We buy equipment for a federation of farm machinery cooperatives, under a yearly public framework tender. Members need a folding electric quadcopter that sprays crops on wet, steep or small fields where a tractor can't go.

1. Quantity and price: 400 a year, at a price aim of €9,000 each without battery.
2. Payload: 50 litres (50 kg) of liquid. Ready to fly with its battery and an empty tank, it should weigh 48.3 kg.
3. Reserve: full thrust at least 1.6 times the take-off weight.
4. Power: members' existing 68.4 V, 30 Ah packs, 270 x 162 x 208 mm and 13.3 kg, lowered in from above. Their contacts face down under an overhanging head. Each narrow end has an upright guide groove, 29 mm wide and 4.6 mm deep, with a 7 mm latch hole 95 mm above the pack's underside. A loaded hover may draw 14 kW.
5. Spraying: at least 10 L/min over a swath of 6 m or more, with droplet size adjustable in flight and no dripping after shut-off.
6. Filling: from either side, with a hose 60 mm across outside. The pilot must know the liquid left to within 2 kg.
7. Transport: folded, with the propellers off, it must fit a van bay of 750 x 1,300 mm, 900 mm high. One person folds the arms by hand without tools. It must refuse to start with an arm unlocked.
8. Stubble: tank and pumps at least 140 mm above level ground.
9. Environment: pesticides, liquid fertiliser, daily washing with a hose, summer heat.
10. Repair: members' workshops must be able to change an arm, a leg or a propeller, and lift out the tank, with hand tools.
11. Maker: a small builder of farm equipment that assembles by hand. Its moulding tools can't unscrew a thread, and it moulds no stiff plastic thicker than about 6.5 mm.

---

**Lifting fifty litres on 14 kW**

The brief allows 48.3 + 50 = 98.3 kg at take-off. My tally of the pieces comes to about 54 kg with the battery, so I size for 104 kg: 104 x 9.81 / 4 = 255 N per rotor in hover.

Power decides the propeller. At 243 N a 1,420 mm propeller turns at 1,730 rpm and takes 14 N m, or 2.5 kW. At 255 N that grows to about 2.7 kW, 10.9 kW for all four. A 1 m propeller needs 1.42 times as much for the same lift, 15.5 kW at the shafts, and is out. The large ones set the plan: rotors 1,530 mm apart lengthwise leave 110 mm between the discs.

Full thrust is 470 N per rotor at 2,400 rpm and 28 N m. A geared motor would be smaller, but adds a wearing part in the dirt, so I drive directly. The bought outrunner gives 16 N m continuously and 33 N m at peak, against 14.7 and 28 needed. Only 9% is spare in hover, so the windings' heat has to be measured on a hot day. At 45 rpm/V it needs 53 V plus its own losses for 2,400 rpm, and the pack has 68.4 V. The thrust passes through a 6003 bearing against a lip in the motor base.

The blade is the hardest moulding. It pulls about 6 kN at full speed, which asks for a deep root, yet the shop can't mould thick sections. The root is therefore 16 mm deep but cored: a 3.2 mm web with two loops round the eye, 5.4 and 4.4 mm wide, that run out as ribs into a wing 6.2 mm deep. A bronze liner turns on a steel bush, so the blades swing back by hand.

**Four arms in a 750 mm bay**

Each arm reaches 775 mm from its hinge, so full thrust bends it with 470 x 0.775 = 364 N m there. The tube is 50 mm across with a 2 mm wall. Where it leaves its sleeve the lever is 701 mm, and 329 N m / 3,480 mm³ = 95 MPa. Aluminium (yield about 275 MPa) would carry that too, but would weigh about 0.6 kg per arm against 0.35 kg in carbon fibre. With the mass already over, I take carbon, whose layup must still be specified for that stress.

Arms folded side by side at one height would add at least a tube's width to each side, and 680 mm would become 780. So I stack them. The front arms lie 560 mm above the ground and the rear ones 493, which leaves 17 mm between tubes, and the side beams rise 6 degrees toward the nose to suit. The front arms fold first, and the rear ones go under them. Folded rotors stand 257 mm from the centre line at most, and the pods reach 83 mm further.

The hinge is an upright 10 mm pin through a fork. If it takes the whole moment, each bush carries 364 / 0.053 = 6.9 kN, or at most 88 MPa of shear in the hardened pin. Bending governs: 5.4 kN at each fork plate, 7.3 mm off, makes about 400 MPa, where hardened 420 steel yields above 1,000. A sprung lever hooks over a catch pin, and two set screws bear on that pin to take up play. An index plunger under the sleeve is a second lock. The magnet sits in the hook itself, so its switch reports a lock only with the arm home and the hook down.

A moulded carbon body would be lighter than a frame of beams, but the price aim rules out its tools and labour at 400 a year. I use sawn 30 x 60 x 2.5 mm box in 6061-T6, bonded onto spigots of four cast A357 corner nodes. The nodes combine fork, spigots and cable channels. Forging would leave those hollows to be milled, so they are investment cast, with only holes machined. Screws hold the joints while the epoxy cures.

The landing gear is two bent 25 mm tubes with rubber feet, joined by two cross rods.

**Liquid, from filler to disc**

The tank lies between the side beams, with the battery behind it. It is HDPE with a 3.5 mm wall, rotomoulded: a blow mould would cost too much for 400 a year. Two necks lean outward, one for each side. Their caps need a thread, but no tool can unscrew. So each cap has six short thread teeth, moulded through windows in its roof outside the gasket.

A float switch alone can't tell 20 litres from 30. The tank's shoulders therefore rest on two bars carried by four load cells. A stud passes through each bar with a clip below, which holds the tank down without loading the cells.

For the spray I weigh a boom with nozzles against spinning discs. A boom must fold as well, and its droplets change with pressure. Two 95 mm discs under the rear rotors set droplet size by speed. They can't hang under the front arms, because stalks there would strike the rear arms in folding. Flinging 0.1 kg/s from a disc at 6,000 rpm takes 0.1 x 29.8² = 89 W, or 0.14 N m of the motor's 0.15, before the seal's friction. The 10 L/min asked takes 0.12 and leaves room for it. At 12,000 rpm the same flow would need 356 W from a 250 W motor, so the finest droplets come only at a lower flow.

Two 6 L/min pumps face each other on a tee at the tank's low rear outlet, each feeding one disc. A solenoid valve at each disc shuts the hose off close to its end.

**Leads across the folds**

A hover at 14 kW draws 205 A. The battery lowers onto a blade socket, and two 16 x 3 mm copper bars, plus and minus, each split the current between the sides: about 102 A through 28 mm² at a screw hole. A 10 mm² pair runs inside the arm's tube to each motor controller; the front pairs first pass through the side beams. At the hinge the leads lie on the inside of the fold and draw slack from the node, while the hose goes round the outside in a wide bend. The flight electronics sit on a tray under the nose cover, with the distribution board potted.

**Building and servicing it**

The frame is bonded first, then the legs, battery guides and load cells go on. Arms are built on the bench and pinned in. Nose, tail, tank and propellers follow, and the battery and its latch come last. To lift out the tank, one removes the battery, pulls two clips, and unplugs two hoses and three leads.

**Against the brief**

1. Price: not costed. Sawn beams, cast nodes, extruded clamps and the rotomoulded tank serve it, but quotes must show whether it keeps to €9,000.
2. The tank's 50 litres are to be measured by filling. Mass: missed, at about 54 kg against 48.3. Will the federation take the extra weight? A moulded carbon body can't save 5.7 kg, since the beams and nodes that it would replace weigh only about 5 kg together.
3. Thrust is 1,880 / 1,020 = 1.84 times the weight by calculation, but to be tested, also on a nearly empty pack. I estimate that blades of PA6-GF30, soaked with moisture, would flutter near 2,350 rpm, below the 2,400 rpm peak. To keep flutter a fifth above the peak, at 2,880 rpm, they must be about (2,880 / 2,350)² = 1.5 times as stiff when soaked. They are therefore moulded in carbon-filled PA6-CF30, which costs more. When moist it is about twice as stiff in bending, but it may gain less in twist, so none flies before soaked blades have passed a whirl test at that speed.
4. The pack fits: runners 28 mm wide reach 4 mm into its 29 x 4.6 mm grooves, and the 6 mm latch pin sits 95 mm up. Staying within 14 kW at 104 kg needs 78% efficiency from battery to shaft: to be tested.
5. Flow: the pumps are rated at 12 L/min at 1.5 bar, against 10 asked, but the losses in hoses and valves must still be worked out. Droplet size: met through the discs' speed, but the finest only at a lower flow. Swath and dripping: to be tested.
6. Filling: met from either side, since the filler basket is still 65 mm wide inside at its foot. Weighing to 2 kg: to be tested.
7. Folded size: met, about 680 x 1,170 x 817 mm in a bay of 750 x 1,300 x 900. The arms fold by hand, and an open lock blocks starting. A trade-off and a danger remain. Taking off the propellers means 16 screws, because blades left on must splay out to clear the tank, and then exceed the bay's width. And with the front arms folded, the rear ones open and the battery out, it can tip over its tail. Feet 306 mm from the middle would let it go on a slope of 8 degrees, by my estimate: the weight lies about 520 mm up, and only 73 mm inside their edge. The skids therefore carry the feet at 380 mm, which makes that 147 mm and the slope about 15 degrees, for less than 0.1 kg. A tilting test has to confirm this before anyone folds or unfolds it on a slope, since the rear arms also open first. On steeper ground it must be folded and unfolded with the nose downhill, where the weight has over 600 mm to spare, and the handbook must say so.
8. Clearance: met, 158 mm under the pump blocks against 140.
9. HDPE, stainless steel and fluororubber suit the liquids, but the atomizers' nylon housings and aluminium motor seats need a soak test in acid fertiliser. Washing and summer heat: to be tested.
10. Repair: met, since an arm comes off with its hinge pin, plugs and, at the rear, its hose, a leg with eight screws and a propeller with four, though tube and sleeve are bonded and are changed together.
11. Tooling: met, with the blade's 6.2 mm close to the thickness limit of about 6.5. The first shots are to be cut open to look for voids. The holders for the folded arms are up to 8 mm thick, but in springy TPU.

In A356 the corner nodes would have the thinnest margin in the frame. I estimate 150 MPa at full thrust against a yield of 185, a factor of 1.23 where 1.5 is usual. They are therefore cast in A357, which yields at about 240 MPa in T6: 240 / 150 = 1.6, with no added weight. Bars cut from a first casting must show at least 150 x 1.5 = 225 MPa, and one node goes to a load test before the first flight. The factor leaves out fatigue, so that test has to repeat the load.

design.py (build123d, millimetres) builds the pieces and their assembly, and ends with product, the parts list, where each made piece names the folder of its shop programs. Its other words: bodies: what moves as one, the first standing still; joins: how the copies of a body hold; joints: a tree, each at 0 in the pose drawn; stops: copies that meet at the end of a range; springs: their two ends; cables: drawn only; order: each copy with the way it comes from, and how far; show: about six seconds of the product at work; bends: pressed aside as the other moves; carries: the load of its use; yearly: how many are made in a year; spec: the ratings, loads, sizes and flows of such a product; drives: what moves each axis; tools: tool points with their payload; balances: it walks, flies, swims or balances. Part 1 of 5:

FILE: design.py
"""Folding 50 litre spraying quadcopter. The nose points to -y and port is +x."""
import math
from collections import namedtuple
from functools import cache

from build123d import *


PORT, STARBOARD, FRONT, REAR = 1, -1, -1, 1  # signs of x and of y
CORNERS = [(STARBOARD, FRONT), (PORT, FRONT), (STARBOARD, REAR), (PORT, REAR)]
BOTH = (-1, 1)

# Layout
ROTOR_X, ROTOR_Y = 857, 765
ARM_Z = {FRONT: 560, REAR: 493}  # the front arms fold over the rear ones
ARM_SWEEP = {FRONT: 36, REAR: 42}  # from the cross axis
ARM_FOLD = {FRONT: 124, REAR: 134}
ARM_REACH = 775  # hinge pin to rotor axis
TUBE_D, TUBE_WALL = 50, 2
PROP_POSE = [0, -19, -3, -9]

# Frame
BEAM_W, BEAM_H, BEAM_WALL = 30, 60, 2.5
BEAM_X, BEAM_Z, BEAM_RISE = 170, 522, 6  # side beams: centre line at y = 0, degrees up toward the nose
BEAM_END = {FRONT: -200, REAR: 130}
CROSS_Y = {FRONT: -275, REAR: 290}
CROSS_HALF = 120
CROSS_SCREWS = [(x, z) for x in (-24, 24) for z in (-16, 16)]
SPIGOT_L, SPIGOT_PLAY, SPIGOT_FLANGE, SPIGOT_WEB = 70, 0.4, 7, 4  # bonded into the beams with an epoxy that fills the play
SPIGOT_SCREWS = (12, 30)  # from a beam's end; they centre a joint while it cures, and back the bond up
SPARE_SCREWS = ((-124, -91), -12)  # along and above a side beam's centre line; they blank the threads for accessories
FORK_HALF, FORK_GAP, FORK_R, FORK_ROUND, NODE_WEB = 37, 61.1, 22, 5, 6
NODE_COLLAR = {FRONT: (-292, -242), REAR: (307, 270)}  # outer and inner y of the cross beam's seat
NODE_RAMP, RAMP_LAND = 20, 4  # a spigot's lower flange that stands above the lower plate runs on into it at so many degrees, after a level land behind the wall
NODE_KNEE, NODE_HAUNCH = 12, 6  # in a rear node: the round beside the cross beam's seat, and the length of the slope from the upper plate to the side spigot's flange
NODE_POCKET = 2.5
NODE_POCKETS = {FRONT: [[(166, -213), (180, -213), (200, -262), (166, -262)]],
                REAR: [[(166, 184), (219, 184), (242, 208), (242, 222), (166, 222)], [(192, 256), (238, 256), (245, 268), (192, 289)]]}
NODE_WAY, NODE_WAY_D = (141, 288.5), 24  # cable hole in a rear node's top plate

# Hinge and latch, from the hinge pin: x out along the arm, y to the latch's side
PIN_D, PIN_THREAD, PIN_HEAD, PIN_HEAD_H, PIN_TAIL, PIN_PLAY, PIN_WASHER = 10, 8, 16, 4, 13, 0.04, 1.6
BUSH_D, BUSH_L, BUSH_FLANGE, BUSH_WALL = 12, 7, 18, 1
SHIM_D, SHIM_T = 16, 0.5  # DIN 988; chosen from 0.1 to 1 at assembly, to fill the fork as it was cast
SLEEVE_HALF, BARREL_D, BARREL_ROUND, SLEEVE_D, SLEEVE_BORE = 29, 70, 3, 56, 50.45  # the barrel has flats where it swings in the fork, and under the lever
SLEEVE_TAIL, SLEEVE_SEAT, SLEEVE_NECK, SLEEVE_MOUTH = -42, 8, 38, 74
SLEEVE_WAY, SLEEVE_WINDOW, SPRING_PAD = (52, 40), 4, 18
SLEEVE_PIN, SLEEVE_PIN_L, SLEEVE_PIN_X = 6, 60, 30  # a dowel through barrel and tube backs their bond up
WAY_ROUND, WINDOW_ROUND = 6, 12
CATCH, CATCH_D = (-49, 31), 10
RAIL_Z, RAIL_TOP, RAIL_TIP = (10.4, 20.4), 46, -55
STOP_PROUD = 1  # two set screws stand so far out of the rails and bear on the catch pin: they take up the latch's play
LEVER_PIVOT, LEVER_PIN, LEVER_HALF, LEVER_TIP_HALF = (10, 36), 6, 10, 6
LEVER_HOOK, LEVER_CROWN, LEVER_BACK, LEVER_TAIL, LEVER_UNDER, LEVER_TAPER = -67, 49, 54, 172, 47, 70
LEVER_SCREW, LEVER_SWING = 163, 7.8
LEVER_NOSE = 15  # the round of the hook's back
LEVER_KNEE, LEVER_LIP, LEVER_RAMP = 25, 21, 20  # the hook's face ends 6 past the catch pin's centre, in a ramp that draws the arm home
SPRING_X, SPRING_D, SPRING_WIRE, SPRING_COILS, SPRING_FREE = 46, 12, 1.5, 7, 31  # 46 N shut, 73 N open
SPRING_UNDER, SPRING_SEATS = 40, (27.5, 50)
LOCK_AT, LOCK_GAP = (-60.5, 29), 1.5  # the magnet in the hook lies over its switch only with the arm home and the hook down
SAFETY_X, SAFETY_D, SAFETY_THREAD, SAFETY_TRAVEL, SAFETY_HOLE = -30, 10, 6.4, 7, 7  # the second lock: an index plunger under the node drops into the sleeve's tail

# Landing gear, port side; y of the rear half
LEG_D, LEG_WALL, LEG_BEND = 25, 2, 52
SKID_X, SKID_Z, HEEL_Y, TOE_Y, ARCH_Y, ARCH_Z = 268, 24, 500, 228, 135, 120
KNEE, LEG_LEAN, LEG_RAKE, LEG_TOP = (228, 452, 160), 11, 31, 446
FOOT_Y, FOOT_L, FOOT_CHAMFER, FOOT_GRIP = 380, 90, 8, 0.7  # so far out, the feet keep it from tipping over its tail while only the front arms are folded
ROD_D, ROD_WALL, ROD_Z, ROD_GAP = 20, 1.5, 66, 14
TEE_WALL, TEE_HALF, TEE_REACH, TEE_BOLT = 3.5, 30, 44, 31
SOCKET_D, SOCKET_BORE, SOCKET_MOUTH, SOCKET_FLANGE, SOCKET_EARS, SOCKET_BOLT = 33, 25.5, 417, 6, 25, 17
WEB_X, WEB_REACH, WEB_KNEE = (5.5, 9.5), (48, 34), -85  # the web on a front socket's inboard side: its faces, its reach above its knee and at the mouth

# Arm rests
HOOK_Y, REST_Y, REST_W, REST_WALL, REST_BUMP = -180, 165, 24, 8, 0.8
REST_WRAP, REST_LEAD, REST_TONGUE, REST_JAW = 40, 30, 3.5, 7  # the upper jaws, and a rest's springy tongue, reach so many degrees round the tube and hold 60 N or more
HOOK_SCREWS, REST_SCREWS = (532, 550), (188, 201)  # heights; distances from the centre line

# Motor pod, from the rotor axis at the height of the arm: x outward
TUBE_END = -14
CLAMP_X, CLAMP_L, CLAMP_HALF, CLAMP_BACK, CLAMP_SLIT = -64, 78, 37, 30, 0.5
CLAMP_WALL, CLAMP_BOLT, CLAMP_EAR, CAP_SCREW = 3, (32, 31), 9.5, 16
DECK_T, DECK_END = 6, -130
DECK_TOP = CLAMP_BACK + DECK_T
POD_TOP, POD_BOTTOM, POD_WALL, POD_ROUND, POD_BLEND, POD_MOUTH = 48, -38, 2.2, 4, 1, 68
POD_SCREW, POD_BOLT = (-40, 25), (4, -26)
POD_VENT = (-58, 44, 23)
POD_SIDES = {  # bearing of a side: its outline as (reach, height)
    0: [(73, -38), (88, -4), (88, 28), (75, 48)],
    50: [(58, -38), (78, -12), (88, 22), (77, 48)],
    90: [(40, -38), (70, -14), (83, 22), (75, 48)],
    111: [(62, -38), (83, -16), (92, 22), (86, 48)],
    180: [(114, -38), (135, 0), (135, 48)]}
POD_RAMP, POD_STEP = [(-62, 48), (-135, 31)], (-88, -32, 3.5)  # the step in its underside: from, to, depth
ESC_X, ESC_HALF, ESC_TOP, ESC_LAMP = (-77, -135), (50, 34), 66, 12
ESC_SCREWS = [(x, y) for x in (-86, -120) for y in (-18, 18)]

# Motor
CAN_D, CAN_WALL, CAN_Z, BELL_TOP = 147, 2, (49.5, 95), 99
STACK_D, STACK_Z, YOKE_D, TEETH, POLES, AIR_GAP, MAGNET_T = 136, (56, 81), 96, 36, 42, 0.6, 2.9
BASE_D, BASE_STEP, BASE_TUBE, BASE_PCD, CARRIER_T = 72, 54, 46, 56, 6
BEARING_D, BEARING_W, BEARING_Z, SHAFT_D, SHAFT_END = 35, 10, (41, 76), 17, 38  # 6003
SHAFT_HEAD, SHAFT_HEAD_H, SHAFT_GROOVE = 24, 3, (16.2, 1.1)  # groove for DIN 471
PRELOAD = (29, 34.6, 0.4, 1.7)  # wave washer under the lower bearing, 60 N: bore, outside, sheet, fitted height (3.8 free)
BEARING_SLIDE, BEARING_GRIP = 0.03, 0.02  # in the base: play of the lower bearing, and grip on the upper one (N7)
BELL_UNDER, BELL_HUB, BELL_WINDOW, BELL_SPOKE, BELL_WINDOWS = 89, 22, (39, 66), 9, 6

# Propeller: 243 N at 1730 rpm and 14 N m, 470 N at 2400 rpm and 28 N m; the blades pull 2.9 and 5.7 kN
PROP_D, BLADE_PIVOT, HUB_PLATE, HUB_TOP_T, HUB_END_R = 1420, 54, 9, 4, 15
HUB_SCREW, HUB_HALF, HUB_SLOT, HUB_STEP, HUB_POST = (30.5, 17.5), 25, 32, 20, 25  # two clamps stand on a low bridge: its open middle, the height of the steps beside it, and the posts' inner faces
PLATE_ROUND = 3  # the inner corners of a clamp's plate
ROOT_W, ROOT_T, ROOT_L, WASHER_T, WASHER_D, BLADE_BOLT = 37, 16, 24, 1, 28, 8
ROOT_EYE, ROOT_BLEND, ROOT_PLAY = 48, 12, 0.5  # the eye, the round between it and the flanks, and its room in the hub's post
ROOT_WEB, ROOT_LOOPS, ROOT_GROOVE, ROOT_COLLAR = 3.2, (5.4, 4.4), 3.3, 23  # a web with an outer and an inner loop round the eye, in place of a solid shank; a collar closes the bore toward the wing
ROOT_RIB, ROOT_RIB_PITCH, ROOT_RIB_DEPTHS = 2.4, 7.8, (ROOT_T, 14.5, 10.5, 3)  # the loops thin out to ribs, beside a middle one; all fade into the wing over its first rows
LINER_D, LINER_L, LINER_GRIP = 20, 15, 0.04  # bronze bush ISO 4379, pressed into the reamed eye flush with its underside
PIVOT_D, PIVOT_FIT, PIVOT_PLAY = 14, 0.04, 0.2  # the liner turns, greased, on a steel bush, which a bolt clamps between hub and plate; play in the liner, and in the washers
DRAG_T, DRAG_H = 0.8, 1.2  # disc spring DIN 2093 C 28, 1.8 high when free: 740 N on the washers, 1.3 N m on the blade
BLADE_FOLD, BOLT_HEAD, BOLT_HEAD_H, BOLT_L, BOLT_THREAD_L = 90, 15, 4, 43, 14
PIVOT_L = ROOT_T + 2 * WASHER_T + DRAG_H
HUB_FLOOR = BELL_TOP + HUB_PLATE
BLADE_Z = HUB_FLOOR + WASHER_T + ROOT_T / 2
HUB_TOP = HUB_FLOOR + PIVOT_L
# A blade is one moulding. Its wing is solid and no deeper than 6.2, and its section is full toward the nose, which keeps it stiff in twist
BLADE_ROWS = [  # from the pivot: span, chord, depth, pitch, leading edge ahead of the pivot, and above it
    (ROOT_L, 34, ROOT_WEB, 0, 17, 0), (42, 48, 4.5, 8, 22, 3.5), (68, 72, 5.8, 15, 28, 8.5), (98, 96, 6.2, 18.5, 33, 14),
    (135, 100, 6.2, 18, 35, 15), (200, 97, 6.2, 16.5, 34, 15), (290, 88, 6.1, 14.5, 31, 13.5), (380, 77, 6, 12.5, 27, 11.5),
    (470, 64, 5.9, 11, 22, 8.5), (560, 48, 5.2, 9.5, 15, 4), (625, 31, 3.6, 8.5, 7, -1), (PROP_D // 2 - BLADE_PIVOT, 12, 2, 8, -3, -4)]
BLADE_NECK, BLADE_CAMBER = 50, 0.03  # the sections are oval up to that span; beyond it they are arched by this share of their chord
BLADE_LAND = 1.2  # blunt edges, on which the mould parts

# Atomizer, heights from the arm's axis
STALK_X, STALK_D, STALK_WALL, STALK_Z = 8, 30, 4, (-60, -194)
STALK_SCREWS, HOSE_D, HOSE_OFF = (-78, -186), 12, 27
GUIDE_Z, GUIDE_WALL = (-96, -173), 1.6
BRACKET_TOP, BRACKET_FLOOR, BRACKET_MOUTH, PLASTIC = -38.5, -60, -88, 2.6
SHELL_D, SHELL_Z, SEAT_D, SEAT_SPIGOT, SEAT_BAND = 52, (-178, -208, -238), 46, 7, 3
SEAT_TUBE, SEAT_END, SEAL = 20, -274, (16, 7)  # the shaft seal's lip and spring face down, toward the liquid
CUP_FLOOR, CUP_INLET, CUP_BOSS, NECK_D, NECK_END = -266, -255, 31, 34, -283
VALVE_THREAD, VALVE_INSERT, VALVE_NECK, VALVE_BOSS = 10, 12, 8, 19  # a heat-set M10 x 1 insert takes the valve
SHELL_RIB = (3, 3)  # height and width of the rib on the shell's inboard side
SPIN_D, SPIN_L, SPIN_SHAFT, SPIN_PILOT, SPIN_SCREW, SPIN_FLAT = 36, 28, 6, (16, 2), 14, 2.5
DISC_D, DISC_Z, DISC_WELL, DISC_HUB, VANES = 95, -291, -295, -280, 12

# Tank
TANK_WALL, TANK_ROUND, SUMP_ROUND, TANK_BLEND, SHOULDER_Z, SUMP_Y = 3.5, 14, 9, 4, 604, -66
FILLER_AT, FILLER_LEAN, FILLER_D, FILLER_PITCH, FILLER_TOP, FILLER_HOLE = (139, -97, 767), 8.5, 110, 8, 27, 80
NECK_FOOT, NECK_BLEND, BOSS_D, NECK_ROUND = -1, 2, 124, 6.5  # the necks are moulded with the tank, each on a boss
THREAD_DEPTH, THREAD_CREST, THREAD_FLANK, THREAD_TURNS, THREAD_FOOT = 2, 1.5, 35, 1.5, 6  # a coarse thread, which the tank's mould parts across; the height of its lower end
THREAD_PLAY, LID_TOOTH = 0.5, 30  # the cap's thread is cut into teeth of so many degrees, each moulded through a window in the roof
LID_WALL, LID_SKIRT, LID_H, LID_BAND, LID_LUG_R, LID_LUG_H, LID_LUGS, GASKET_T = 3, 3, 32, 9, 65, 8.5, 6, 2
GASKET_SHEET, VENT_D, LID_CROWN = 3, 10, 2  # the rim of the neck squeezes the foam gasket to GASKET_T
CAP_GASKET, LID_RING_D, LID_RING = (84, 100), 86, 1.6  # the gasket is stretched over a ring under the roof
SCREEN_D, SCREEN_T = 84, 1  # the basket's rim lies in the countersink of the opening
OUTLET_Z, OUTLET_Y, UNION_D, UNION_PITCH, UNION_THREAD = 192, (-15, 9), 41.9, 2.31, 12  # the unions are threaded G 1 1/4 (ISO 228)
PIPE_D, PIPE_BORE, PIPE_REACH, COLLAR_D, COLLAR_L = 30, 24, 42, 38.4, 11
UNION_RING, RING_GROOVE, COLLAR_FACE = (28, 2), (27.6, 32.8, 1.55), 3  # an O-ring in the collar's face, squeezed by 22%
NUT_WALL, NUT_L, NUT_RIBS = 3, 26, 12
PUMP_Y = OUTLET_Y[1] + PIPE_REACH
PUMP_L, PUMP_D, PUMP_LEAN, PUMP_BARB, PUMP_BLOCK = 86, 50, 55, (32, 28), (49, 28)  # the square block at the end holds the driver
STAY_HALF, STAY_W, STAY_SCREWS, STAY_EYE = 58.5, 32, 22, (44, 56)  # the pump stay and its eyes round the pumps' necks
HOSE_GRIP, FITTING_D = 10, 17  # push-in ports for the hose
TANK_BACK, METER_Z, METER_EARS, SPRAY_EARS, SPRAY_EAR_Y, LEVEL_X = 94, 350, 42, 38, 14, 10
CELL_AT, CELL_RISER, CELL_SCREWS = -135, 16, 20  # along the side beam
BAR_Y, BAR_W, BAR_T = (-185, 45), 30, 8  # the weighing bars, on which the tank's shoulders lie
STUD_Y, STUD_D, STUD_H, STUD_HOLE = -46, 16, 24, 17  # a stud under each shoulder passes through its bar
R_CLIP_D, R_CLIP_L, R_CLIP_HOLE, R_CLIP_AT = 3.2, 60, 3.7, 10.5  # DIN 11024, through the stud under the bar: it holds the tank down and leaves the weighing free

# Nose, tail and electrics
COVER_WALL, COVER_ROUND, COVER_BLEND = 2.5, 6, 1.3  # the last rounds the inside corners
NOSE_BACK, NOSE_SLOT, NOSE_SCREW = -268, 40, (105, -458, 480)
ROOT_COLLAR_Y, ROOT_COLLAR_R, ROOT_COLLAR_END = -358, 23, -340  # a rubber collar lines the round end of each side opening, into which the latch swings: its centre, its bore and its open end
ROOT_COLLAR_WALL, ROOT_COLLAR_LIP, ROOT_COLLAR_PROUD = 1.5, 4.5, 4
NOSE_SLOT_FRONT = (-500, 431)  # y and z from which the slot's edges lean
SHUT_OFF = 3.5  # degrees, by which the edges of moulded openings lean
NOSE_EAR, NOSE_EAR_T = (193, -274), 3  # screwed to the front nodes
SHEET_T, SHEET_R, SHEET_K = 2.5, 3, 0.43
TRAY_Z, TRAY_HALF, TRAY_SHELF, TRAY_SHELF_L, TRAY_TONGUE = 468, 114, 600, 56, (28, -494)
BOARD, BOARD_Y, BOARD_HOLES, BOARD_T, STANDOFF = (100, 84), -394, (45, 37), 1.6, 10
CASE_WALL, CASE_PLAY, CASE_BOSS, CASE_RIM, POTTING = 2, 1.2, 3, 6, 4  # the hub board is potted in a case; rim and resin stand so high over it
MODULE_X, MODULE_Y, MODULE_SCREWS = 84, -385, 30
SHELF_X, SHELF_Y, SHELF_EARS = 76, -321, 30
GIMBAL_Y, RADAR_Y, SENSOR_SCREWS = -455, -484, 17
CAMERA_AXIS, CAMERA_TILT = (-478, 363), (-20, 90)
TAIL_Z, TAIL_T = ARM_Z[REAR] + FORK_HALF, 2.5
TAIL_Y, TAIL_HALF, TAIL_SCREWS = (270, 372), 168, [(177, 293), (80, 380)]
BUS_Y, BUS_HALF, BUS_W, BUS_T, BUS_POST, BUS_FEED = (326, 350), 58, 16, 3, 20, 18
PLUG_Y, PLUG_TOP, PLUG_SCREWS = 294, 588, 28
PLUG_BODY, PLUG_NOSE, NOTCH_Z = (84, 34), (72, 22), 585  # the socket's nose stands through the floor of the cover's notch, and a gasket on its shoulder seals there
BATTERY, BATTERY_Y, BATTERY_Z = (270, 162, 208), 184, 460
CRADLE_L, CRADLE_TOP, RUNNER_W, RUNNER_GRIP, RUNNER_SCREWS = 84, 528, 28, 4, (480, 510)
RUNNER_TOP, RUNNER_PLAY, PLUNGER_Z, PLUNGER_PIN, PLUNGER_TRAVEL = 580, 0.6, 555, 6, 6  # an index plunger latches the battery, which ramps it aside on its way down
RUNNER_LEAD, RUNNER_TAPER, RUNNER_NOSE, RUNNER_RIB = 45, 20, 5, 8  # lead-ins: degrees sideways, degrees and mm a side fore and aft, and the depth of these
REAR_RADAR_BOX, REAR_RADAR_AT, REAR_RADAR_LEAN = (50, 44, 47), (358, 460), 15  # it hangs under a shelf, and slants aft

COARSE = {3: 0.5, 4: 0.7, 5: 0.8, 6: 1, 8: 1.25}  # ISO metric pitches
FINE = {10: 1, 12: 1.5}
CLEAR = {3: 3.4, 4: 4.5, 5: 5.5, 6: 6.6, 8: 9}
SUNK = {4: 9, 5: 11.2, 6: 13.4}  # countersinks for ISO 10642
CLINCH = {4: (5.4, 7.9), 5: (6.4, 8.7)}  # self-clinching nuts: hole, body
RIVET_NUT_HOLE, RIVET_NUT_SINK = 7, 8  # M5; the reduced head lies flush
DOWEL_GRIP = 0.02  # holes for m6 dowel pins are reamed so much under; the pins go in with retaining compound
X, Y, Z = Vector(1, 0, 0), Vector(0, 1, 0), Vector(0, 0, 1)
UP = (Align.CENTER, Align.CENTER, Align.MIN)
CUT = Mode.SUBTRACT


# ---------------------------------------------------------------- Modelling aids

def sin(a): return math.sin(math.radians(a))
def cos(a): return math.cos(math.radians(a))
def tan(a): return math.tan(math.radians(a))


def toward(at, way, x=None):
    """A place whose z axis points that way."""
    return Location(Plane(at, x_dir=x, z_dir=way))


def spot(place, *point):
    return (place * Pos(*point)).position


def heading(place, way):
    return spot(place, *way) - place.position


def ring_of(count, radius, first=0):
    return [(radius * cos(first + 360 * k / count), radius * sin(first + 360 * k / count)) for k in range(count)]


# kind: "drill", "ream", "tap" (right through), "blind" (tapped to that depth) or "point" (ends in the drill's point); sink: countersink's diameter
Bore = namedtuple("Bore", "at along d depth kind sink", defaults=("drill", 0))


def drill(bores):
    """Cuts these holes in the part that is being built."""
    cutters = []
    for at, along, d, depth, kind, sink in bores:
        r, rim = d / 2, max(d, sink) / 2
        line = [(0, -0.5), (rim, -0.5), *([(rim, 0), (r, rim - r)] if sink else []), (r, depth)]
        if kind == "blind":
            core, deep = r - COARSE[d] / 2, depth + 3 * COARSE[d]
            line += [(core, depth), (core, deep), (0, deep + core / tan(59))]
        else:
            line += [(0, depth + (kind == "point") * r / tan(59))]
        section = Face(Wire.make_polygon([(u, 0, v) for u, v in line]))
        cutters.append(Solid.revolve(section, 360, Axis.Z).moved(toward(at, along)))
    add(cutters, mode=CUT)


def turned(line, mode=Mode.ADD, place=Location()):
    """Revolves an outline about z; a corner is (radius, height), or (radius, height, its round)."""
    add(Solid.revolve(outline(line, Plane.XZ), 360, Axis.Z).moved(place), mode=mode)


def slab(x, y, z, mode=Mode.ADD):
    """A block between two values of each axis."""
    with Locations((sum(x) / 2, sum(y) / 2, sum(z) / 2)):
        Box(abs(x[1] - x[0]), abs(y[1] - y[0]), abs(z[1] - z[0]), mode=mode)


def peg(at, way, d, length, mode=Mode.ADD, draft=0):
    """A round boss or hole from a point; with draft it narrows as it goes."""
    turned([(0, 0), (d / 2, 0), (d / 2 - length * tan(draft), length), (0, length)], mode, toward(at, way))


def outline(points, plane=Plane.XY, radius=0):
    """A closed sketch through these corners, each (x, y) or (x, y, its own radius)."""
    area = sum(a[0] * b[1] - a[1] * b[0] for a, b in zip(points, [*points[1:], points[0]]))
    face = Face(Wire.make_polygon([(*p[:2], 0) for p in points[::1 if area > 0 else -1]]))
    for x, y, r in ((*p, radius)[:3] for p in points):
        if r:
            face = face.fillet_2d(r, [face.vertices().sort_by_distance((x, y, 0))[0]])
    return plane * face


def belt(circles, plane=Plane.XY):
    """The sketch that a belt round these (x, y, radius) encloses; they are listed counter-clockwise."""
    runs = []
    for (ax, ay, ar), (bx, by, br) in zip(circles, circles[1:] + circles[:1]):
        out = math.degrees(math.atan2(by - ay, bx - ax) - math.acos((ar - br) / math.hypot(bx - ax, by - ay)))
        runs.append([Vector(x + r * cos(out), y + r * sin(out)) for x, y, r in ((ax, ay, ar), (bx, by, br))])
    edges = []
    for (a, b), (c, _) in zip(runs, runs[1:] + runs[:1]):
        edges += [Edge.make_line(a, b)] + ([Edge.make_tangent_arc(b, b - a, c)] if (c - b).length > 1e-6 else [])
    return plane * Face(Wire(edges))


def creases(body):
    """The edges at which two faces meet at an angle."""
    normals = {}
    for face in body.faces():
        for edge in face.edges():
            normals.setdefault(edge, []).append(face.normal_at(edge @ 0.5))
    return [edge for edge, (one, *other) in normals.items() if other and one.get_angle(other[0]) > 3]


def faceted(facets, inside, radius, wall=0, mirrored=True):
    """A convex body with rounded edges, or the room within its wall. A facet is two points and a direction that lie in it."""
    planes = []
    for a, b, along in facets:
        normal = (Vector(b) - Vector(a)).cross(Vector(along)).normalized()
        normal = normal if normal.dot(Vector(a) - Vector(inside)) > 0 else -normal
        at = Vector(a) - normal * radius
        planes.append(Plane(at, z_dir=normal))
        if mirrored and abs(normal.X) > 1e-6:
            planes.append(Plane((-at.X, at.Y, at.Z), z_dir=(-normal.X, normal.Y, normal.Z)))
    with BuildPart() as body:
        Box(2000, 2000, 2000)
        for plane in planes:
            split(bisect_by=plane, keep=Keep.BOTTOM)
        offset(amount=radius - wall, kind=Kind.ARC)
    return body.part


def allowance(angle):
    """Flat length that a bend takes."""
    return math.radians(abs(angle)) * (SHEET_R + SHEET_K * SHEET_T)


def folded(flat, base, bends, tongue=None):
    """A flat sketch bent on lines along y, each (x, angle); the strip at x = base stays where it is, and so does what lies in tongue."""
    pieces = [Solid.extrude(face, Z * SHEET_T) for face in flat.intersect(tongue).faces()] if tongue else []
    bent = flat.cut(tongue) if tongue else flat

    def strip(a, b):
        return bent.intersect(outline([(a, -999), (b, -999), (b, 999), (a, 999)])).faces()

    for way in BOTH:
        place, start = Location(), base
        for x, angle in sorted((b for b in bends if way * (b[0] - base) > 0), key=lambda b: way * b[0]):
            near, far = x - way * allowance(angle) / 2, x + way * allowance(angle) / 2
            height = SHEET_T + SHEET_R if angle > 0 else -SHEET_R
            axis = Axis((near, 0, height), (0, -way * math.copysign(1, angle), 0))
            pieces += [Solid.extrude(face, Z * SHEET_T).moved(place) for face in strip(start, near)]
            for box in (face.bounding_box() for face in strip(near, far)):
                edge = outline([(box.min.Y, 0), (box.max.Y, 0), (box.max.Y, SHEET_T), (box.min.Y, SHEET_T)], Plane.YZ.offset(near))
                pieces.append(Solid.revolve(edge, abs(angle), axis).moved(place))
            place, start = place * Pos(near, 0, height) * Rot(0, -way * angle, 0) * Pos(-far, 0, -height), far
        pieces += [Solid.extrude(face, Z * SHEET_T).moved(place) for face in strip(start, way * 999)]
    with BuildPart() as sheet:
        add(pieces)
    return sheet.part


# ---------------------------------------------------------------- Places

def hand(side, end):
    """1 where the rotor turns counter-clockwise and the latch lies to the left of the arm."""
    return side * end


def arm_place(side, end):
    """At the hinge pin, x out along the arm."""
    way = Vector(side * cos(ARM_SWEEP[end]), end * sin(ARM_SWEEP[end]), 0)
    return toward(Vector(side * ROTOR_X, end * ROTOR_Y, ARM_Z[end]) - way * ARM_REACH, Z, way)


def latch_place(side, end):
    """The same, with y toward the latch."""
    return arm_place(side, end) * Rot(0 if hand(side, end) > 0 else 180, 0, 0)


def folded_x(end, y):
    """Where the axis of the folded port arm crosses y."""
    pin = arm_place(PORT, end).position
    return pin.X + (y - pin.Y) / tan(end * (ARM_SWEEP[end] - ARM_FOLD[end]))


def beam_place(side, y=0):
    """On a side beam's centre line, y along it."""
    return Pos(side * BEAM_X, y, BEAM_Z - y * tan(BEAM_RISE)) * Rot(-BEAM_RISE, 0, 0)


def leg_point(side, end, z):
    """On the axis of a leg, above its knee."""
    up = z - KNEE[2]
    return Vector(side * (KNEE[0] - up * tan(LEG_LEAN)), end * (KNEE[1] - up * tan(LEG_RAKE)), z)


def socket_place(side, end):
    """Where a leg's axis meets its node: z up the leg, y level."""
    top = leg_point(side, end, ARM_Z[end] - FORK_HALF)
    way = (top - leg_point(side, end, KNEE[2])).normalized()
    return toward(top, way, Z - way * way.Z)


def tee_place(side, end):
    """Where a cross rod meets a skid: x along the skid, y along the rod."""
    toe, arch = Vector(side * SKID_X, end * TOE_Y, SKID_Z), Vector(side * SKID_X, end * ARCH_Y, ARCH_Z)
    way = (arch - toe).normalized()
    return toward(toe + way * ((ROD_Z - SKID_Z) / way.Z), way.cross(X * -side), way)


def filler_place(side):
    return Pos(side * FILLER_AT[0], *FILLER_AT[1:]) * Rot(0, side * FILLER_LEAN, 0)


def cell_places(side):
    """The feet of the two load cells on a beam; the rear one stands on a riser, so that both buttons are level."""
    top = beam_place(side) * Pos(0, CELL_AT, BEAM_H / 2)
    return [top, top * Pos(0, CELL_RISER / tan(BEAM_RISE), CELL_RISER)]


ARMS = [arm_place(*c) for c in CORNERS]
LATCHES = [latch_place(*c) for c in CORNERS]
PODS = [arm * Pos(ARM_REACH, 0, 0) for arm in ARMS]
HUBS = [pod * Rot(0, 0, 90 + turn) for pod, turn in zip(PODS, PROP_POSE)]
BLADES = [[hub * Rot(0, 0, turn) * Pos(BLADE_PIVOT, 0, BLADE_Z) for turn in (0, 180)] for hub in HUBS]
STALKS = [pod * Pos(STALK_X, 0, 0) for pod in PODS[2:]]
SOCKETS = [socket_place(*c) for c in CORNERS]
TEES = [tee_place(*c) for c in CORNERS]
FILLERS = [filler_place(side) for side in BOTH]
PIPE = Pos(0, PUMP_Y, OUTLET_Z)
PORTS = [PIPE * toward(way * PIPE_REACH, way, Z) for way in (-X, X, -Y, Y)]  # two pumps, the tank, the service cap; z points out


# ---------------------------------------------------------------- Covers

DRAFT = tan(1)
NOSE_SLOPE, NOSE_PULL = (0, -2, -1), (0, -1, DRAFT)
NOSE_FACETS = [
    ((0, -200, 0), (0, -200, 1), X),  # back, trimmed off
    ((184, -270, 0), (181, -436, 0), Z),  # side
    ((181, -436, 0), (152, -466, 0), Z),  # corner
    ((152, -466, 0), (62, -510, 0), Z),  # cheek
    ((0, -516, 0), (0, -516, 1), X),  # tip, within the ridge
    ((0, -270, 664), (0, -466, 566), X),  # top
    ((154, -270, 664), (184, -270, 643), NOSE_SLOPE),  # shoulder
    ((0, -270, 444), (1, -270, 444), NOSE_PULL),  # floor
    ((152, -466, 490), (137, -436, 448), (90, 44, 0))]  # chin
RIDGE_FACETS = [
    ((0, -190, 0), (0, -190, 1), X),
    ((0, -524, 0), (0, -524, 1), X),  # face
    ((40, -524, 0), (66, -506, 0), Z),  # bevel of the face
    ((0, -524, 557), (0, -270, 684), X),  # crest
    ((40, -524, 557), (68, -524, 537), NOSE_SLOPE),  # flank
    ((96, -270, 0), (92, -470, 0), Z),
    ((0, -270, 427), (1, -270, 427), NOSE_PULL),  # keel
    ((52, -270, 427), (72, -270, 447), (-DRAFT, -1, DRAFT)),
    ((0, -524, 490), (0, -486, 431), X)]
NOSE_INSIDE = (0, -400, 520)


@cache
def nose_form(wall=0):
    bodies = [faceted(facets, NOSE_INSIDE, COVER_ROUND, wall) for facets in (NOSE_FACETS, RIDGE_FACETS)]
    with BuildPart() as form:
        add(bodies)
        split(bisect_by=Plane.XZ.offset(-NOSE_BACK - (wall > 0)), keep=Keep.TOP)
        fillet([edge for edge in creases(form.part) if edge.center().Y < NOSE_BACK - 2], COVER_BLEND + wall)
    return form.part


@cache
def nose_skin():
    """The nose, solid, with the wells of its two screws."""
    x, y, z = NOSE_SCREW
    form = nose_form()
    with BuildPart() as skin:
        add(form)
        for side in BOTH:
            peg((side * x, y, z), -Y, 9, 60, CUT, -1)
    return skin.part


NOSE_EARS = [Pos(side * NOSE_EAR[0], NOSE_EAR[1], ARM_Z[FRONT] + FORK_HALF + NOSE_EAR_T) for side in BOTH]
NOSE_EAR_BORES = [Bore(ear.position, -Z, CLEAR[4], NOSE_EAR_T + 1) for ear in NOSE_EARS]


def nose_ears():
    """Two angles on the cover's flanks, at its back edge."""
    (x, y), foot, top = NOSE_EAR, ARM_Z[FRONT] + FORK_HALF, NOSE_EARS[0].position.Z
    section = outline([(x - 10, foot), (x + 7, foot), (x + 7, top), (x - 7.2, top), (x - 7.2, top + 5), (x - 10, top + 8)], Plane.XZ.offset(-NOSE_BACK))
    ear = Solid.extrude(section, Y * 2 * (y - NOSE_BACK)).cut(nose_form())
    return [ear, mirror(ear, Plane.YZ, mode=Mode.PRIVATE)]


def round_end(radius, end):
    """A slot with a round end at the origin."""
    flare = radius / cos(SHUT_OFF) + end * tan(SHUT_OFF)
    return belt([(0, 0, radius), (end, -flare, 0), (end, flare, 0)])


def nose_openings():
    """For the arm roots, for the legs, and the slot from which the sensors hang; each widens toward the back."""
    z, lean, back = ARM_Z[FRONT], tan(SHUT_OFF), NOSE_BACK + 8
    fork, root = FORK_HALF + 0.5, ROOT_COLLAR_END + 12
    flare = fork + (back - root) * lean
    roots = [(back, z + flare), (root, z + fork, 6), (ROOT_COLLAR_END, z + ROOT_COLLAR_R), (ROOT_COLLAR_END, z - ROOT_COLLAR_R), (root, z - fork - 1), (-320, z - fork - 2), (-320, 464), (back, 464)]
    legs = [(back, 465), (-320, 465), (-320, 464), (-362, 440), (-350, 433), (-350, 410), (back, 410)]
    with BuildPart() as sides:
        with BuildSketch(Plane.YZ):
            add(outline(roots))
            add(round_end(ROOT_COLLAR_R + ROOT_COLLAR_WALL, root - ROOT_COLLAR_Y).moved(Pos(ROOT_COLLAR_Y, z)))
            add(outline(legs))
        extrude(amount=200, both=True)
    wide = NOSE_SLOT + (back + 500) * lean
    return [sides.part, Solid.extrude(outline([(-wide, back), (wide, back), (NOSE_SLOT - 30 * lean, -530), (30 * lean - NOSE_SLOT, -530)], Plane.XY.offset(472)), Z * -60)]


def nose_moulding():
    x, y, z = NOSE_SCREW
    skin, inner, ears, openings = nose_skin(), nose_form(COVER_WALL), nose_ears(), nose_openings()
    with BuildPart() as room:
        add(inner)
        for side in BOTH:
            peg((side * x, y + COVER_WALL, z), -Y, 13, 60, CUT, -1)
    with BuildPart() as cover:
        add(skin)
        add(room.part, mode=CUT)
        add(openings, mode=CUT)
        drill([Bore((side * x, y, z), Y, CLEAR[4], COVER_WALL + 1) for side in BOTH])
        add(ears)
    return cover.part


def make_nose_cover():
    moulding = nose_moulding()
    with BuildPart() as cover:
        add(moulding)
        drill(NOSE_EAR_BORES)
    return cover.part


def flank_place(side):
    """On the nose's side wall, at the centre of its collar: z points out and x aft."""
    (x0, y0, _), (x1, y1, _), _ = NOSE_FACETS[1]
    aft = Vector(side * (x0 - x1), y0 - y1, 0).normalized()
    return toward(Vector(side * x0, y0, ARM_Z[FRONT]) + aft * ((ROOT_COLLAR_Y - y0) / aft.Y), aft.cross(Z) * side, aft)


def make_root_collar():
    """Its groove takes the cover's edge, between a round bead and a thin lip."""
    bore, floor, end = ROOT_COLLAR_R, ROOT_COLLAR_R + ROOT_COLLAR_WALL, ROOT_COLLAR_END - ROOT_COLLAR_Y
    rim, lip, inner = floor + ROOT_COLLAR_LIP, floor + ROOT_COLLAR_WALL, -COVER_WALL - ROOT_COLLAR_WALL
    section = [(bore, inner), (lip - 1, inner), (lip, -COVER_WALL), (floor, -COVER_WALL), (floor, 0), (rim, 0), (rim, ROOT_COLLAR_PROUD, 2.5), (bore, ROOT_COLLAR_PROUD, 3)]
    first = outline(section, Plane.XZ).rotate(Axis.Z, 90 + SHUT_OFF)
    with BuildPart() as collar:
        revolve(first, Axis.Z, 90 - SHUT_OFF)
        extrude(first, end, dir=(cos(SHUT_OFF), sin(SHUT_OFF), 0))
        mirror(about=Plane.XZ)
    return collar.part


TAIL_TOP = TAIL_Z + TAIL_T
TAIL_FACETS = [
    ((0, 0, 500), (1, 0, 500), Y),  # underside, trimmed off
    ((0, TAIL_Y[0], TAIL_TOP), (0, TAIL_Y[0] + 2, 660), X),
    ((0, TAIL_Y[1], TAIL_TOP), (0, TAIL_Y[1] - 2, 660), X),
    ((TAIL_HALF, 0, TAIL_TOP), (TAIL_HALF - 3, 0, 660), Y),
    ((TAIL_HALF, 362, TAIL_TOP), (TAIL_HALF - 10, 372, TAIL_TOP), (-DRAFT, -DRAFT, 1)),
    ((0, 0, 660), (1, 0, 660), Y),
    ((0, 283, 660), (0, 372, 582), X),
    ((150, 0, 660), (168, 0, 642), Y)]
TAIL_EAR_T, HEAD_HALF, HEAD_END = 3, 45, 312  # the battery's head reaches over its socket


@cache
def tail_form(wall=0):
    body = faceted(TAIL_FACETS, (0, 320, 570), COVER_ROUND, wall)
    with BuildPart() as form:
        add(body)
        split(bisect_by=Plane.XY.offset(TAIL_TOP - (wall > 0)), keep=Keep.TOP)
    return form.part


@cache
def tail_skin():
    form = tail_form()
    with BuildPart() as skin:
        add(form)
        for side in BOTH:
            for (x, y), turn in zip(TAIL_SCREWS, (0, 90)):
                with BuildSketch(Plane.XY.offset(TAIL_TOP)):
                    with Locations((side * x, y)):
                        Circle(7)
                    with Locations((side * (x - 6 * cos(turn)), y - 6 * sin(turn))):
                        Rectangle(12, 14, rotation=turn)
                extrude(amount=TAIL_EAR_T)
    return skin.part


def tail_notch(wall=0):
    """Open to the top and the front, for the battery's head. It has walls and a floor, so what falls into it runs out forward."""
    x, y = HEAD_HALF + 2 + wall, HEAD_END + 2 + wall
    with BuildPart() as notch:
        extrude(outline([(-x, 250), (x, 250), (x, y), (-x, y)], Plane.XY.offset(NOTCH_Z - wall)), 90, taper=-1)
        fillet(notch.edges().group_by(Axis.Z)[0] + notch.edges().group_by(Axis.Z)[1], COVER_BLEND + wall)
    return notch.part


def make_tail_cover():
    skin, inner, notch, walled = tail_skin(), tail_form(COVER_WALL), tail_notch(), tail_notch(COVER_WALL)
    with BuildPart() as room:
        add(inner)
        add(walled, mode=CUT)
        fillet([edge for edge in creases(room.part) if edge.center().Z > TAIL_TOP], COVER_BLEND)
    with BuildPart() as cover:
        add(skin)
        add([room.part, notch], mode=CUT)
        case((PLUG_NOSE[0] + 1, PLUG_NOSE[1] + 1, COVER_WALL), 2.5, (0, PLUG_Y, NOTCH_Z - COVER_WALL), CUT)
        drill([Bore((side * x, y, TAIL_TOP + TAIL_EAR_T), -Z, CLEAR[5], TAIL_EAR_T + 1) for side in BOTH for x, y in TAIL_SCREWS])
    return cover.part


def socket_gasket_flat():
    with BuildSketch() as flat:
        RectangleRounded(*PLUG_BODY, 4)
        RectangleRounded(*PLUG_NOSE, 2, mode=CUT)
    return flat.sketch


def make_socket_gasket():
    flat = socket_gasket_flat()
    with BuildPart() as gasket:
        extrude(flat, GASKET_SHEET)
    return gasket.part


@cache
def pod_form(wall=0):
    """The half of a pod on +y; every face leans in from the parting at y = 0."""
    facets = [((0, -30, 0), (1, -30, 0), Z), ((0, 0, POD_TOP), (1, 0, POD_TOP), (0, 1, -DRAFT)), ((0, 0, POD_BOTTOM), (1, 0, POD_BOTTOM), (0, 1, DRAFT)),
              (*[(x, 0, z) for x, z in POD_RAMP], (0, 1, -DRAFT))]
    for bearing, line in POD_SIDES.items():
        turn = min(max(bearing, 1.5), 178.5)
        points = [(r * cos(turn), r * sin(turn), z) for r, z in line]
        facets += [(a, b, (-sin(turn), cos(turn), 0)) for a, b in zip(points, points[1:])]
    (x0, x1), z = POD_STEP[:2], POD_BOTTOM + POD_STEP[2]
    step = [((0, 0, z), (1, 0, z), (0, 1, DRAFT)), ((x0, 0, z), (x0 - 1, 0, z - 2), (-DRAFT, 1, 0)), ((x1, 0, z), (x1 + 1, 0, z - 2), (DRAFT, 1, 0))]
    body, step = faceted(facets, (0, 10, 0), POD_ROUND, wall, mirrored=False), faceted(step, ((x0 + x1) / 2, 0, z - 10), 1, -wall, mirrored=False)
    with BuildPart() as form:
        add(body)
        add(step, mode=CUT)
        split(bisect_by=Plane.XZ.offset(wall > 0), keep=Keep.BOTTOM)
    return form.part


POD_WELLS = [(POD_SCREW, CLAMP_HALF, 8.4, CLEAR[4]), (POD_BOLT, 0, 7.4, CLEAR[3])]  # place, y of the foot, well, hole
WELL_FLOOR, NUT_TRAP = 2.5, (5.7, 2.5)


@cache
def pod_skin():
    form = pod_form()
    with BuildPart() as skin:
        add(form)
        for ((x, z), foot, well, _), trap in zip(POD_WELLS, (0, NUT_TRAP[1])):
            peg((x, foot + WELL_FLOOR + trap, z), Y, well, 60, CUT, -0.6)
        with BuildSketch(Plane((POD_BOLT[0], WELL_FLOOR, POD_BOLT[1]), X, Y)):
            RegularPolygon(NUT_TRAP[0] / 2, 6, major_radius=False)
        extrude(amount=NUT_TRAP[1], mode=CUT)
    return skin.part


def esc_plan(margin=0):
    return [(ESC_X[0] + margin, -ESC_HALF[0] - margin), (ESC_X[0] + margin, ESC_HALF[0] + margin), (ESC_X[1] - margin, ESC_HALF[1] + margin), (ESC_X[1] - margin, -ESC_HALF[1] - margin)]


def pod_openings():
    """Under the motor, round the controller, for the tube, and the vent; each widens toward the parting."""
    (x0, x1, half), lean, (_, corner, back, _) = POD_VENT, tan(SHUT_OFF), esc_plan(1.5)
    sill, tip = CLAMP_BACK - 3.5, POD_MOUTH / cos(SHUT_OFF)
    with BuildPart() as openings:
        extrude(outline([(corner[0] + corner[1] * lean, 0), corner, back, (back[0] - back[1] * lean, 0)], Plane.XY.offset(sill - 1)), 32)
        split(bisect_by=Plane((0, 0, sill), z_dir=(0, -lean, 1)), keep=Keep.TOP)
        extrude(belt([(tip, 0, 0), (0, 0, POD_MOUTH), (-tip, 0, 0), (0, 0, POD_MOUTH)], Plane.XY.offset(POD_TOP - 8)), 20)
        peg((-100, 0, 0), -X, TUBE_D + 1, 50)
        extrude(outline([(x0 - (half + 5) * lean, -5), (x1 + (half + 5) * lean, -5), (x1, half), (x0, half)], Plane.XY.offset(POD_BOTTOM + 8), 4), -16)  # air in, hose out
    return openings.part


def make_left_pod_cover():
    skin, inner, openings = pod_skin(), pod_form(POD_WALL), pod_openings()
    with BuildPart() as tubes:
        for (x, z), foot, well, _ in POD_WELLS:
            peg((x, foot, z), Y, well + 3.6, 60, draft=-0.6)
    with BuildPart() as room:
        add(inner)
        add(tubes.part, mode=CUT)
        fillet([edge for edge in creases(room.part) if edge.center().Y > 0 and edge.geom_type != GeomType.CIRCLE], POD_BLEND)
    with BuildPart() as cover:
        add(skin)
        add(room.part, mode=CUT)
        add(openings.cut(tubes.part), mode=CUT)
        drill([Bore((x, foot + WELL_FLOOR, z), -Y, hole, WELL_FLOOR + 1) for (x, z), foot, _, hole in POD_WELLS])
    return cover.part


def make_right_pod_cover():
    return mirror(make_left_pod_cover(), Plane.XZ)


# ---------------------------------------------------------------- Blades

def blade_chord(row):
    """Leading and trailing edge of a section, and its upward direction."""
    x, chord, _, pitch, ahead, above = row
    lead = Vector(x, ahead, above)
    return lead, lead - Vector(0, cos(pitch), sin(pitch)) * chord, Vector(0, -sin(pitch), cos(pitch))


BLADE_SHAPE = [  # along the chord: share of the depth in the neck and in the wing, and share of the camber
    (0, 0, 0, 0), (0.04, 0.55, 0.72, 0.22), (0.12, 0.85, 0.95, 0.55), (0.26, 0.98, 1, 0.88), (0.45, 1, 0.95, 1), (0.7, 0.94, 0.5, 0.75), (0.9, 0.62, 0.1, 0.3), (1, 0, 0, 0)]


def blade_curve(row, side):
    """A section's back (1), mean line (0) or belly (-1)."""
    (span, chord, depth), (lead, trail, up) = row[:3], blade_chord(row)
    shape = [(s, oval, 0) if span < BLADE_NECK else (s, wing, arch) for s, oval, wing, arch in BLADE_SHAPE]
    land = BLADE_LAND if span > ROOT_L else depth  # the first section is the end of the flat web
    points = [lead + (trail - lead) * s + up * (arch * BLADE_CAMBER * chord + side * (land + t * (depth - land)) / 2) for s, t, arch in shape]
    return Edge.make_spline(points, parameters=[s ** 0.75 for s, *_ in shape])


def blade_section(row):
    back, belly = blade_curve(row, 1), blade_curve(row, -1)
    return Wire([back, Edge.make_line(back @ 1, belly @ 1), belly, Edge.make_line(belly @ 0, back @ 0)])


def root_outline(inset, *onward):
    """Round the eye and along the flanks, so far inside them, and on through these (span, half width)."""
    flank = [(0, ROOT_W / 2 - inset), (ROOT_L, ROOT_W / 2 - inset), *onward]
    with BuildSketch() as plan:
        Circle(ROOT_EYE / 2 - inset)
        add(outline(flank + [(x, -y) for x, y in flank[::-1]]))
        fillet(plan.vertices().filter_by_position(Axis.X, 1, ROOT_L - 1), ROOT_BLEND + inset)
    return plan.sketch

def root_ribs():
    """The two loops, the collar and the middle rib, seen from above."""
    (outer, inner), thin, end = ROOT_LOOPS, BLADE_ROWS[2][0], BLADE_ROWS[3][0]
    insets = [0, outer, outer + ROOT_GROOVE, outer + ROOT_GROOVE + inner]
    halves = [k * ROOT_RIB_PITCH + way * ROOT_RIB / 2 for k in (2, 1) for way in (1, -1)]
    walls = [root_outline(inset, (thin, half), (end, half)) for inset, half in zip(insets, halves)]
    with BuildSketch() as ribs:
        for wall, mode in zip(walls, 2 * [Mode.ADD, CUT]):
            add(wall, mode=mode)
        Circle(ROOT_COLLAR / 2)
        Rectangle(end, ROOT_RIB, align=(Align.MIN, Align.CENTER))
        fillet(ribs.vertices().sort_by_distance((0, 0, 0))[:4], 0.8)
    return ribs.sketch


def rib_section(row, depth):
    """What the ribs stay within at a row of the wing."""
    (lead, trail, up), middle = blade_chord(row), blade_curve(row, 0).intersect(Plane.XZ)[0].center()
    across = (lead - trail).normalized() * ROOT_EYE / 2
    return Wire.make_polygon([middle + across * u + up * v * depth / 2 for u, v in ((1, 1), (-1, 1), (-1, -1), (1, -1))])


@cache
def make_ccw_blade():
    wing, ribs, web = Solid.make_loft([blade_section(row) for row in BLADE_ROWS]), root_ribs(), root_outline(1)
    with BuildPart() as room:
        slab((-ROOT_EYE, ROOT_L), (-ROOT_EYE, ROOT_EYE), (-ROOT_T / 2, ROOT_T / 2))
        add(Solid.make_loft([rib_section(row, depth) for row, depth in zip(BLADE_ROWS, ROOT_RIB_DEPTHS)], ruled=True))
    with BuildPart() as blade:  # its flanks stop on the hub when it is folded
        for loop in extrude(ribs, ROOT_T, mode=Mode.PRIVATE).solids():
            add(loop.draft(loop.faces().filter_by(Plane.XY, reverse=True), Plane.XY, 1))
        mirror(about=Plane.XY)
        add(room.part, mode=Mode.INTERSECT)
        extrude(web, ROOT_WEB / 2, both=True)
        add(wing)
        Hole((LINER_D - LINER_GRIP) / 2)
    return blade.part


def make_cw_blade(): return mirror(make_ccw_blade(), Plane.XZ)


# ---------------------------------------------------------------- Tank

TANK_HEAD = [
    ((0, 0, SHOULDER_Z), (1, 0, SHOULDER_Z), Y),
    ((0, -256, 0), (1, -256, 0), Z), ((0, 98, 0), (1, 98, 0), Z), ((232, 0, 0), (232, 1, 0), Z),
    ((232, -150, 0), (150, -256, 0), Z), ((232, 10, 0), (150, 98, 0), Z),  # corners
    ((0, 0, 757), (200, 0, 736), Y), ((232, 0, 708), (205, 0, 736), Y),  # roof
    ((0, -256, 708), (0, -205, 750), X), ((0, 98, 712), (0, 40, 750), X),
    ((232, -150, 700), (205, -138, 736), (82, 106, 0)), ((232, 10, 655), (232, -62, 712), (-82, 100, 0))]
TANK_BELLY = [
    ((0, 0, 650), (1, 0, 650), Y),
    ((0, -252, 0), (1, -252, 0), Z), ((0, TANK_BACK, 0), (1, TANK_BACK, 0), Z), ((150, 0, 0), (150, 1, 0), Z),
    ((150, -196, 0), (94, -252, 0), Z), ((150, 52, 0), (114, TANK_BACK, 0), Z),  # corners
    ((150, 0, 400), (120, 0, 200), Y), ((0, -252, 400), (0, -240, 215), X),  # taper
    ((150, -196, 400), (124, -196, 215), (1, 1, 0)), ((150, 52, 380), (122, -10, 225), (-36, 42, 0)),
    ((0, TANK_BACK, 288), (0, -15, 221), X), ((0, -240, 208), (0, -60, 187), X)]  # floor
TANK_SUMP = [
    ((0, 0, 270), (1, 0, 270), Y), ((0, OUTLET_Y[0], 0), (1, OUTLET_Y[0], 0), Z), ((112, 0, 260), (104, 0, 180), Y),
    ((0, -180, 0), (1, -180, 0), Z), ((0, -15, 165), (104, -15, 181), Y), ((0, SUMP_Y, 165), (0, -170, 206), X)]
TANK_GROOVE = [((0, -232, 0), (1, -232, 0), Z), ((16, -232, 0), (44, -252, 0), Z), ((0, -280, 0), (1, -280, 0), Z), ((0, 0, 100), (1, 0, 100), Y), ((0, -232, 560), (0, -252, 585), X)]


TANK_PANEL = [  # a shield-shaped recess stiffens each flank
    ((146, 0, 400), (134, 0, 290), Y), ((146, 0, 400), (152, 0, 406), Y), ((190, 0, 0), (190, 1, 0), Z), ((0, 0, 250), (1, 0, 250), Y),
    ((146, -60, 400), (152, -46, 400), (12, 36, 110)), ((146, -174, 400), (152, -188, 400), (12, -36, 110))]
NECK_R, THREAD_RISE = FILLER_D / 2 - THREAD_DEPTH, tan(THREAD_FLANK)
STUB, STUB_L = toward((0, OUTLET_Y[0], OUTLET_Z), Y), OUTLET_Y[1] - OUTLET_Y[0]


def helical(section, first, span):
    """A section of (radius, height) screwed along the fillers' thread from that angle; its heights hold at the angle 0."""
    path = Edge.make_helix(FILLER_PITCH, FILLER_PITCH * span / 360, FILLER_D / 2)
    ridge = Solid.sweep(Face(Wire.make_polygon([(r, 0, z) for r, z in section])), Wire([path]), is_frenet=True)
    return ridge.moved(Pos(0, 0, FILLER_PITCH * first / 360) * Rot(0, 0, first))


def neck_thread():
    """Half a turn for each half of the mould; it begins and ends on the parting."""
    crest, root = THREAD_CREST / 2, THREAD_CREST / 2 + (THREAD_DEPTH + 1) * THREAD_RISE
    section = [(NECK_R - 1, THREAD_FOOT - root), (FILLER_D / 2, THREAD_FOOT - crest), (FILLER_D / 2, THREAD_FOOT + crest), (NECK_R - 1, THREAD_FOOT + root)]
    return [helical(section, first, 180) for first in range(0, round(360 * THREAD_TURNS), 180)]


@cache
def tank_body():
    """The tank without its threads."""
    bodies = [faceted(TANK_HEAD, (0, -90, 670), TANK_ROUND), faceted(TANK_BELLY, (0, -90, 400), TANK_ROUND), faceted(TANK_SUMP, (0, -60, 230), SUMP_ROUND)]
    groove, panel = faceted(TANK_GROOVE, (0, -260, 400), 8), faceted(TANK_PANEL, (160, -117, 370), 6, mirrored=False)
    recesses = [groove, panel, mirror(panel, Plane.YZ)]
    with BuildPart() as boss:
        with BuildSketch(Plane.XZ):
            add(outline([(0, -50), (BOSS_D / 2, -50), (BOSS_D / 2, NECK_FOOT, NECK_ROUND), (NECK_R, NECK_FOOT, NECK_BLEND), (NECK_R, FILLER_TOP, NECK_ROUND), (0, FILLER_TOP)]))
        revolve(axis=Axis.Z)
    with BuildPart() as body:
        add(bodies + [boss.part.moved(filler) for filler in FILLERS])
        fillet(creases(body.part), TANK_BLEND)
        add(recesses, mode=CUT)
    return body.part


@cache
def tank_form():
    """The tank as it leaves the mould."""
    body, thread = tank_body(), neck_thread()
    with BuildPart() as form:
        add(body)
        add([half.moved(filler) for filler in FILLERS for half in thread])
    return form.part


@cache
def tank_room():
    return offset(tank_body(), -TANK_WALL, kind=Kind.ARC, mode=Mode.PRIVATE)


def on_facet(facet, share):
    """A place on a facet of the tank that runs crosswise, part of the way between its two points; z points out."""
    a, b = Vector(facet[0]), Vector(facet[1])
    normal = (b - a).cross(X)
    return toward(a + (b - a) * share, normal if normal.Z < 0 else -normal, X)


# Sealed blind inserts: two each for the flow meter, the spray hub, the spreader in front, and the pump stay
METER = toward((0, TANK_BACK, METER_Z), Y, X)
SPRAY_HUB, BREAST, LEVEL = on_facet(TANK_SUMP[-1], 0.5), on_facet(TANK_BELLY[7], 0.77), on_facet(TANK_BELLY[-1], 0.31) * Pos(LEVEL_X, 0, 0)
STAY_SEAT = on_facet(TANK_BELLY[-2], 0.55)
INSERTS = [face * Pos(side * x, 0, 0) for face, x in ((METER, METER_EARS), (SPRAY_HUB * Pos(0, SPRAY_EAR_Y), SPRAY_EARS), (BREAST, 72), (STAY_SEAT, STAY_SCREWS)) for side in BOTH]
INSERT_D, INSERT_FLANGE, LEVEL_D, LEVEL_HOLE, LEVEL_FLANGE = 7, 1, 16, 22, 2
MOUTHS = [filler * Pos(0, 0, FILLER_TOP) for filler in FILLERS]
TANK_BORES = [Bore(place.position, heading(place, -Z), d, TANK_WALL + 2, sink=sink) for place, d, sink in [
    *[(insert, INSERT_D, 0) for insert in INSERTS], (LEVEL, LEVEL_HOLE, 0), (STUB, PIPE_BORE, 0), *[(mouth, FILLER_HOLE, SCREEN_D) for mouth in MOUTHS]]]


def make_tank():
    form, room = tank_form(), tank_room()
    with BuildPart() as tank:
        add(form)
        add(room, mode=CUT)
        drill(TANK_BORES)
    return tank.part


STUD_SHAPE = [(STUD_D / 2 - 3, STUD_H), (STUD_D / 2, STUD_H - 5), (STUD_D / 2, 0)]
STUD_BORES = [Bore((STUD_D / 2, 0, R_CLIP_AT), -X, R_CLIP_HOLE, STUD_D + 1)]


def make_tank_stud():
    with BuildPart() as stud:
        turned([(0, STUD_H), *STUD_SHAPE, (0, 0)])
        drill(STUD_BORES)
    return stud.part


STUB_OUTSIDE = [(UNION_D / 2 - UNION_PITCH / 2, STUB_L), (UNION_D / 2, STUB_L - UNION_PITCH / 2), (UNION_D / 2, 0)]


def make_outlet_stub():
    with BuildPart() as stub:
        turned([*STUB_OUTSIDE, (PIPE_BORE / 2, 0), (PIPE_BORE / 2, STUB_L)])
    return stub.part


LID_BORE, LID_ROOF, TOOTH_TIP = FILLER_D / 2 + THREAD_PLAY, LID_H - LID_WALL, NECK_R + THREAD_PLAY
TOOTH_TOP = THREAD_FOOT - THREAD_CREST / 2 - (FILLER_D / 2 - TOOTH_TIP) * THREAD_RISE  # at its tip, where it bears under the neck's thread
TOOTH_PLACES = [Pos(0, 0, FILLER_PITCH * turn / 360) * Rot(0, 0, turn) for turn in range(180 + 180 // LID_LUGS, 540, 360 // LID_LUGS)]


def cap_tooth():
    """A tooth of the cap's thread, and the room over it that the mould reaches through the roof."""
    depth, lean, top = LID_BORE - TOOTH_TIP, tan(3.5), LID_H + 2
    tip, root = (TOOTH_TIP, TOOTH_TOP), (LID_BORE + 0.3, TOOTH_TOP + (depth + 0.3) * THREAD_RISE)
    low = TOOTH_TOP - THREAD_CREST
    tooth = [tip, root, (LID_BORE + 1, root[1]), (LID_BORE + 1, low - (depth + 1) * THREAD_RISE), (TOOTH_TIP + THREAD_CREST * lean, low)]
    room = [tip, root, (root[0] + top * DRAFT, top), (TOOTH_TIP - (top - TOOTH_TOP) * lean, top)]
    half = LID_BORE * sin(LID_TOOTH / 2)
    ends = Solid.extrude(outline([(-half, 0), (half, 0), (half + 50 * lean, 50), (-half - 50 * lean, 50)], Plane.YZ), X * FILLER_D)
    return [helical(section, -LID_TOOTH, 2 * LID_TOOTH) & ends for section in (tooth, room)]


def make_filler_cap():
    r, ring, (tooth, window) = LID_BORE + LID_SKIRT, LID_RING_D / 2, cap_tooth()
    with BuildPart() as cap:
        turned([(0, 0), (r + 0.2, 0), (r + 0.35, LID_BAND), (r, LID_H - 1), (r - 1, LID_H), (0, LID_H)])
        with BuildSketch(Plane.XY.offset(LID_BAND)):  # grip lugs above a plain band, each two ribs
            with PolarLocations(LID_LUG_R - 8, LID_LUGS):
                with GridLocations(1, 8, 1, 2):
                    Rectangle(16, 3)
        extrude(amount=LID_H + LID_LUG_H - LID_BAND, taper=0.6)
        turned([(0, 0), (LID_BORE + 0.8, 0), (LID_BORE + 0.3, 1), (LID_BORE, LID_ROOF), (ring, LID_ROOF), (ring, LID_ROOF - LID_RING), (ring - LID_RING, LID_ROOF - LID_RING),
                (ring - LID_RING - 0.5, LID_H - LID_CROWN), (0, LID_H - LID_CROWN)], CUT)
        add([tooth.moved(place) for place in TOOTH_PLACES])
        add([window.moved(place) for place in TOOTH_PLACES], mode=CUT)
        Hole(VENT_D / 2)  # for the vent
    return cap.part
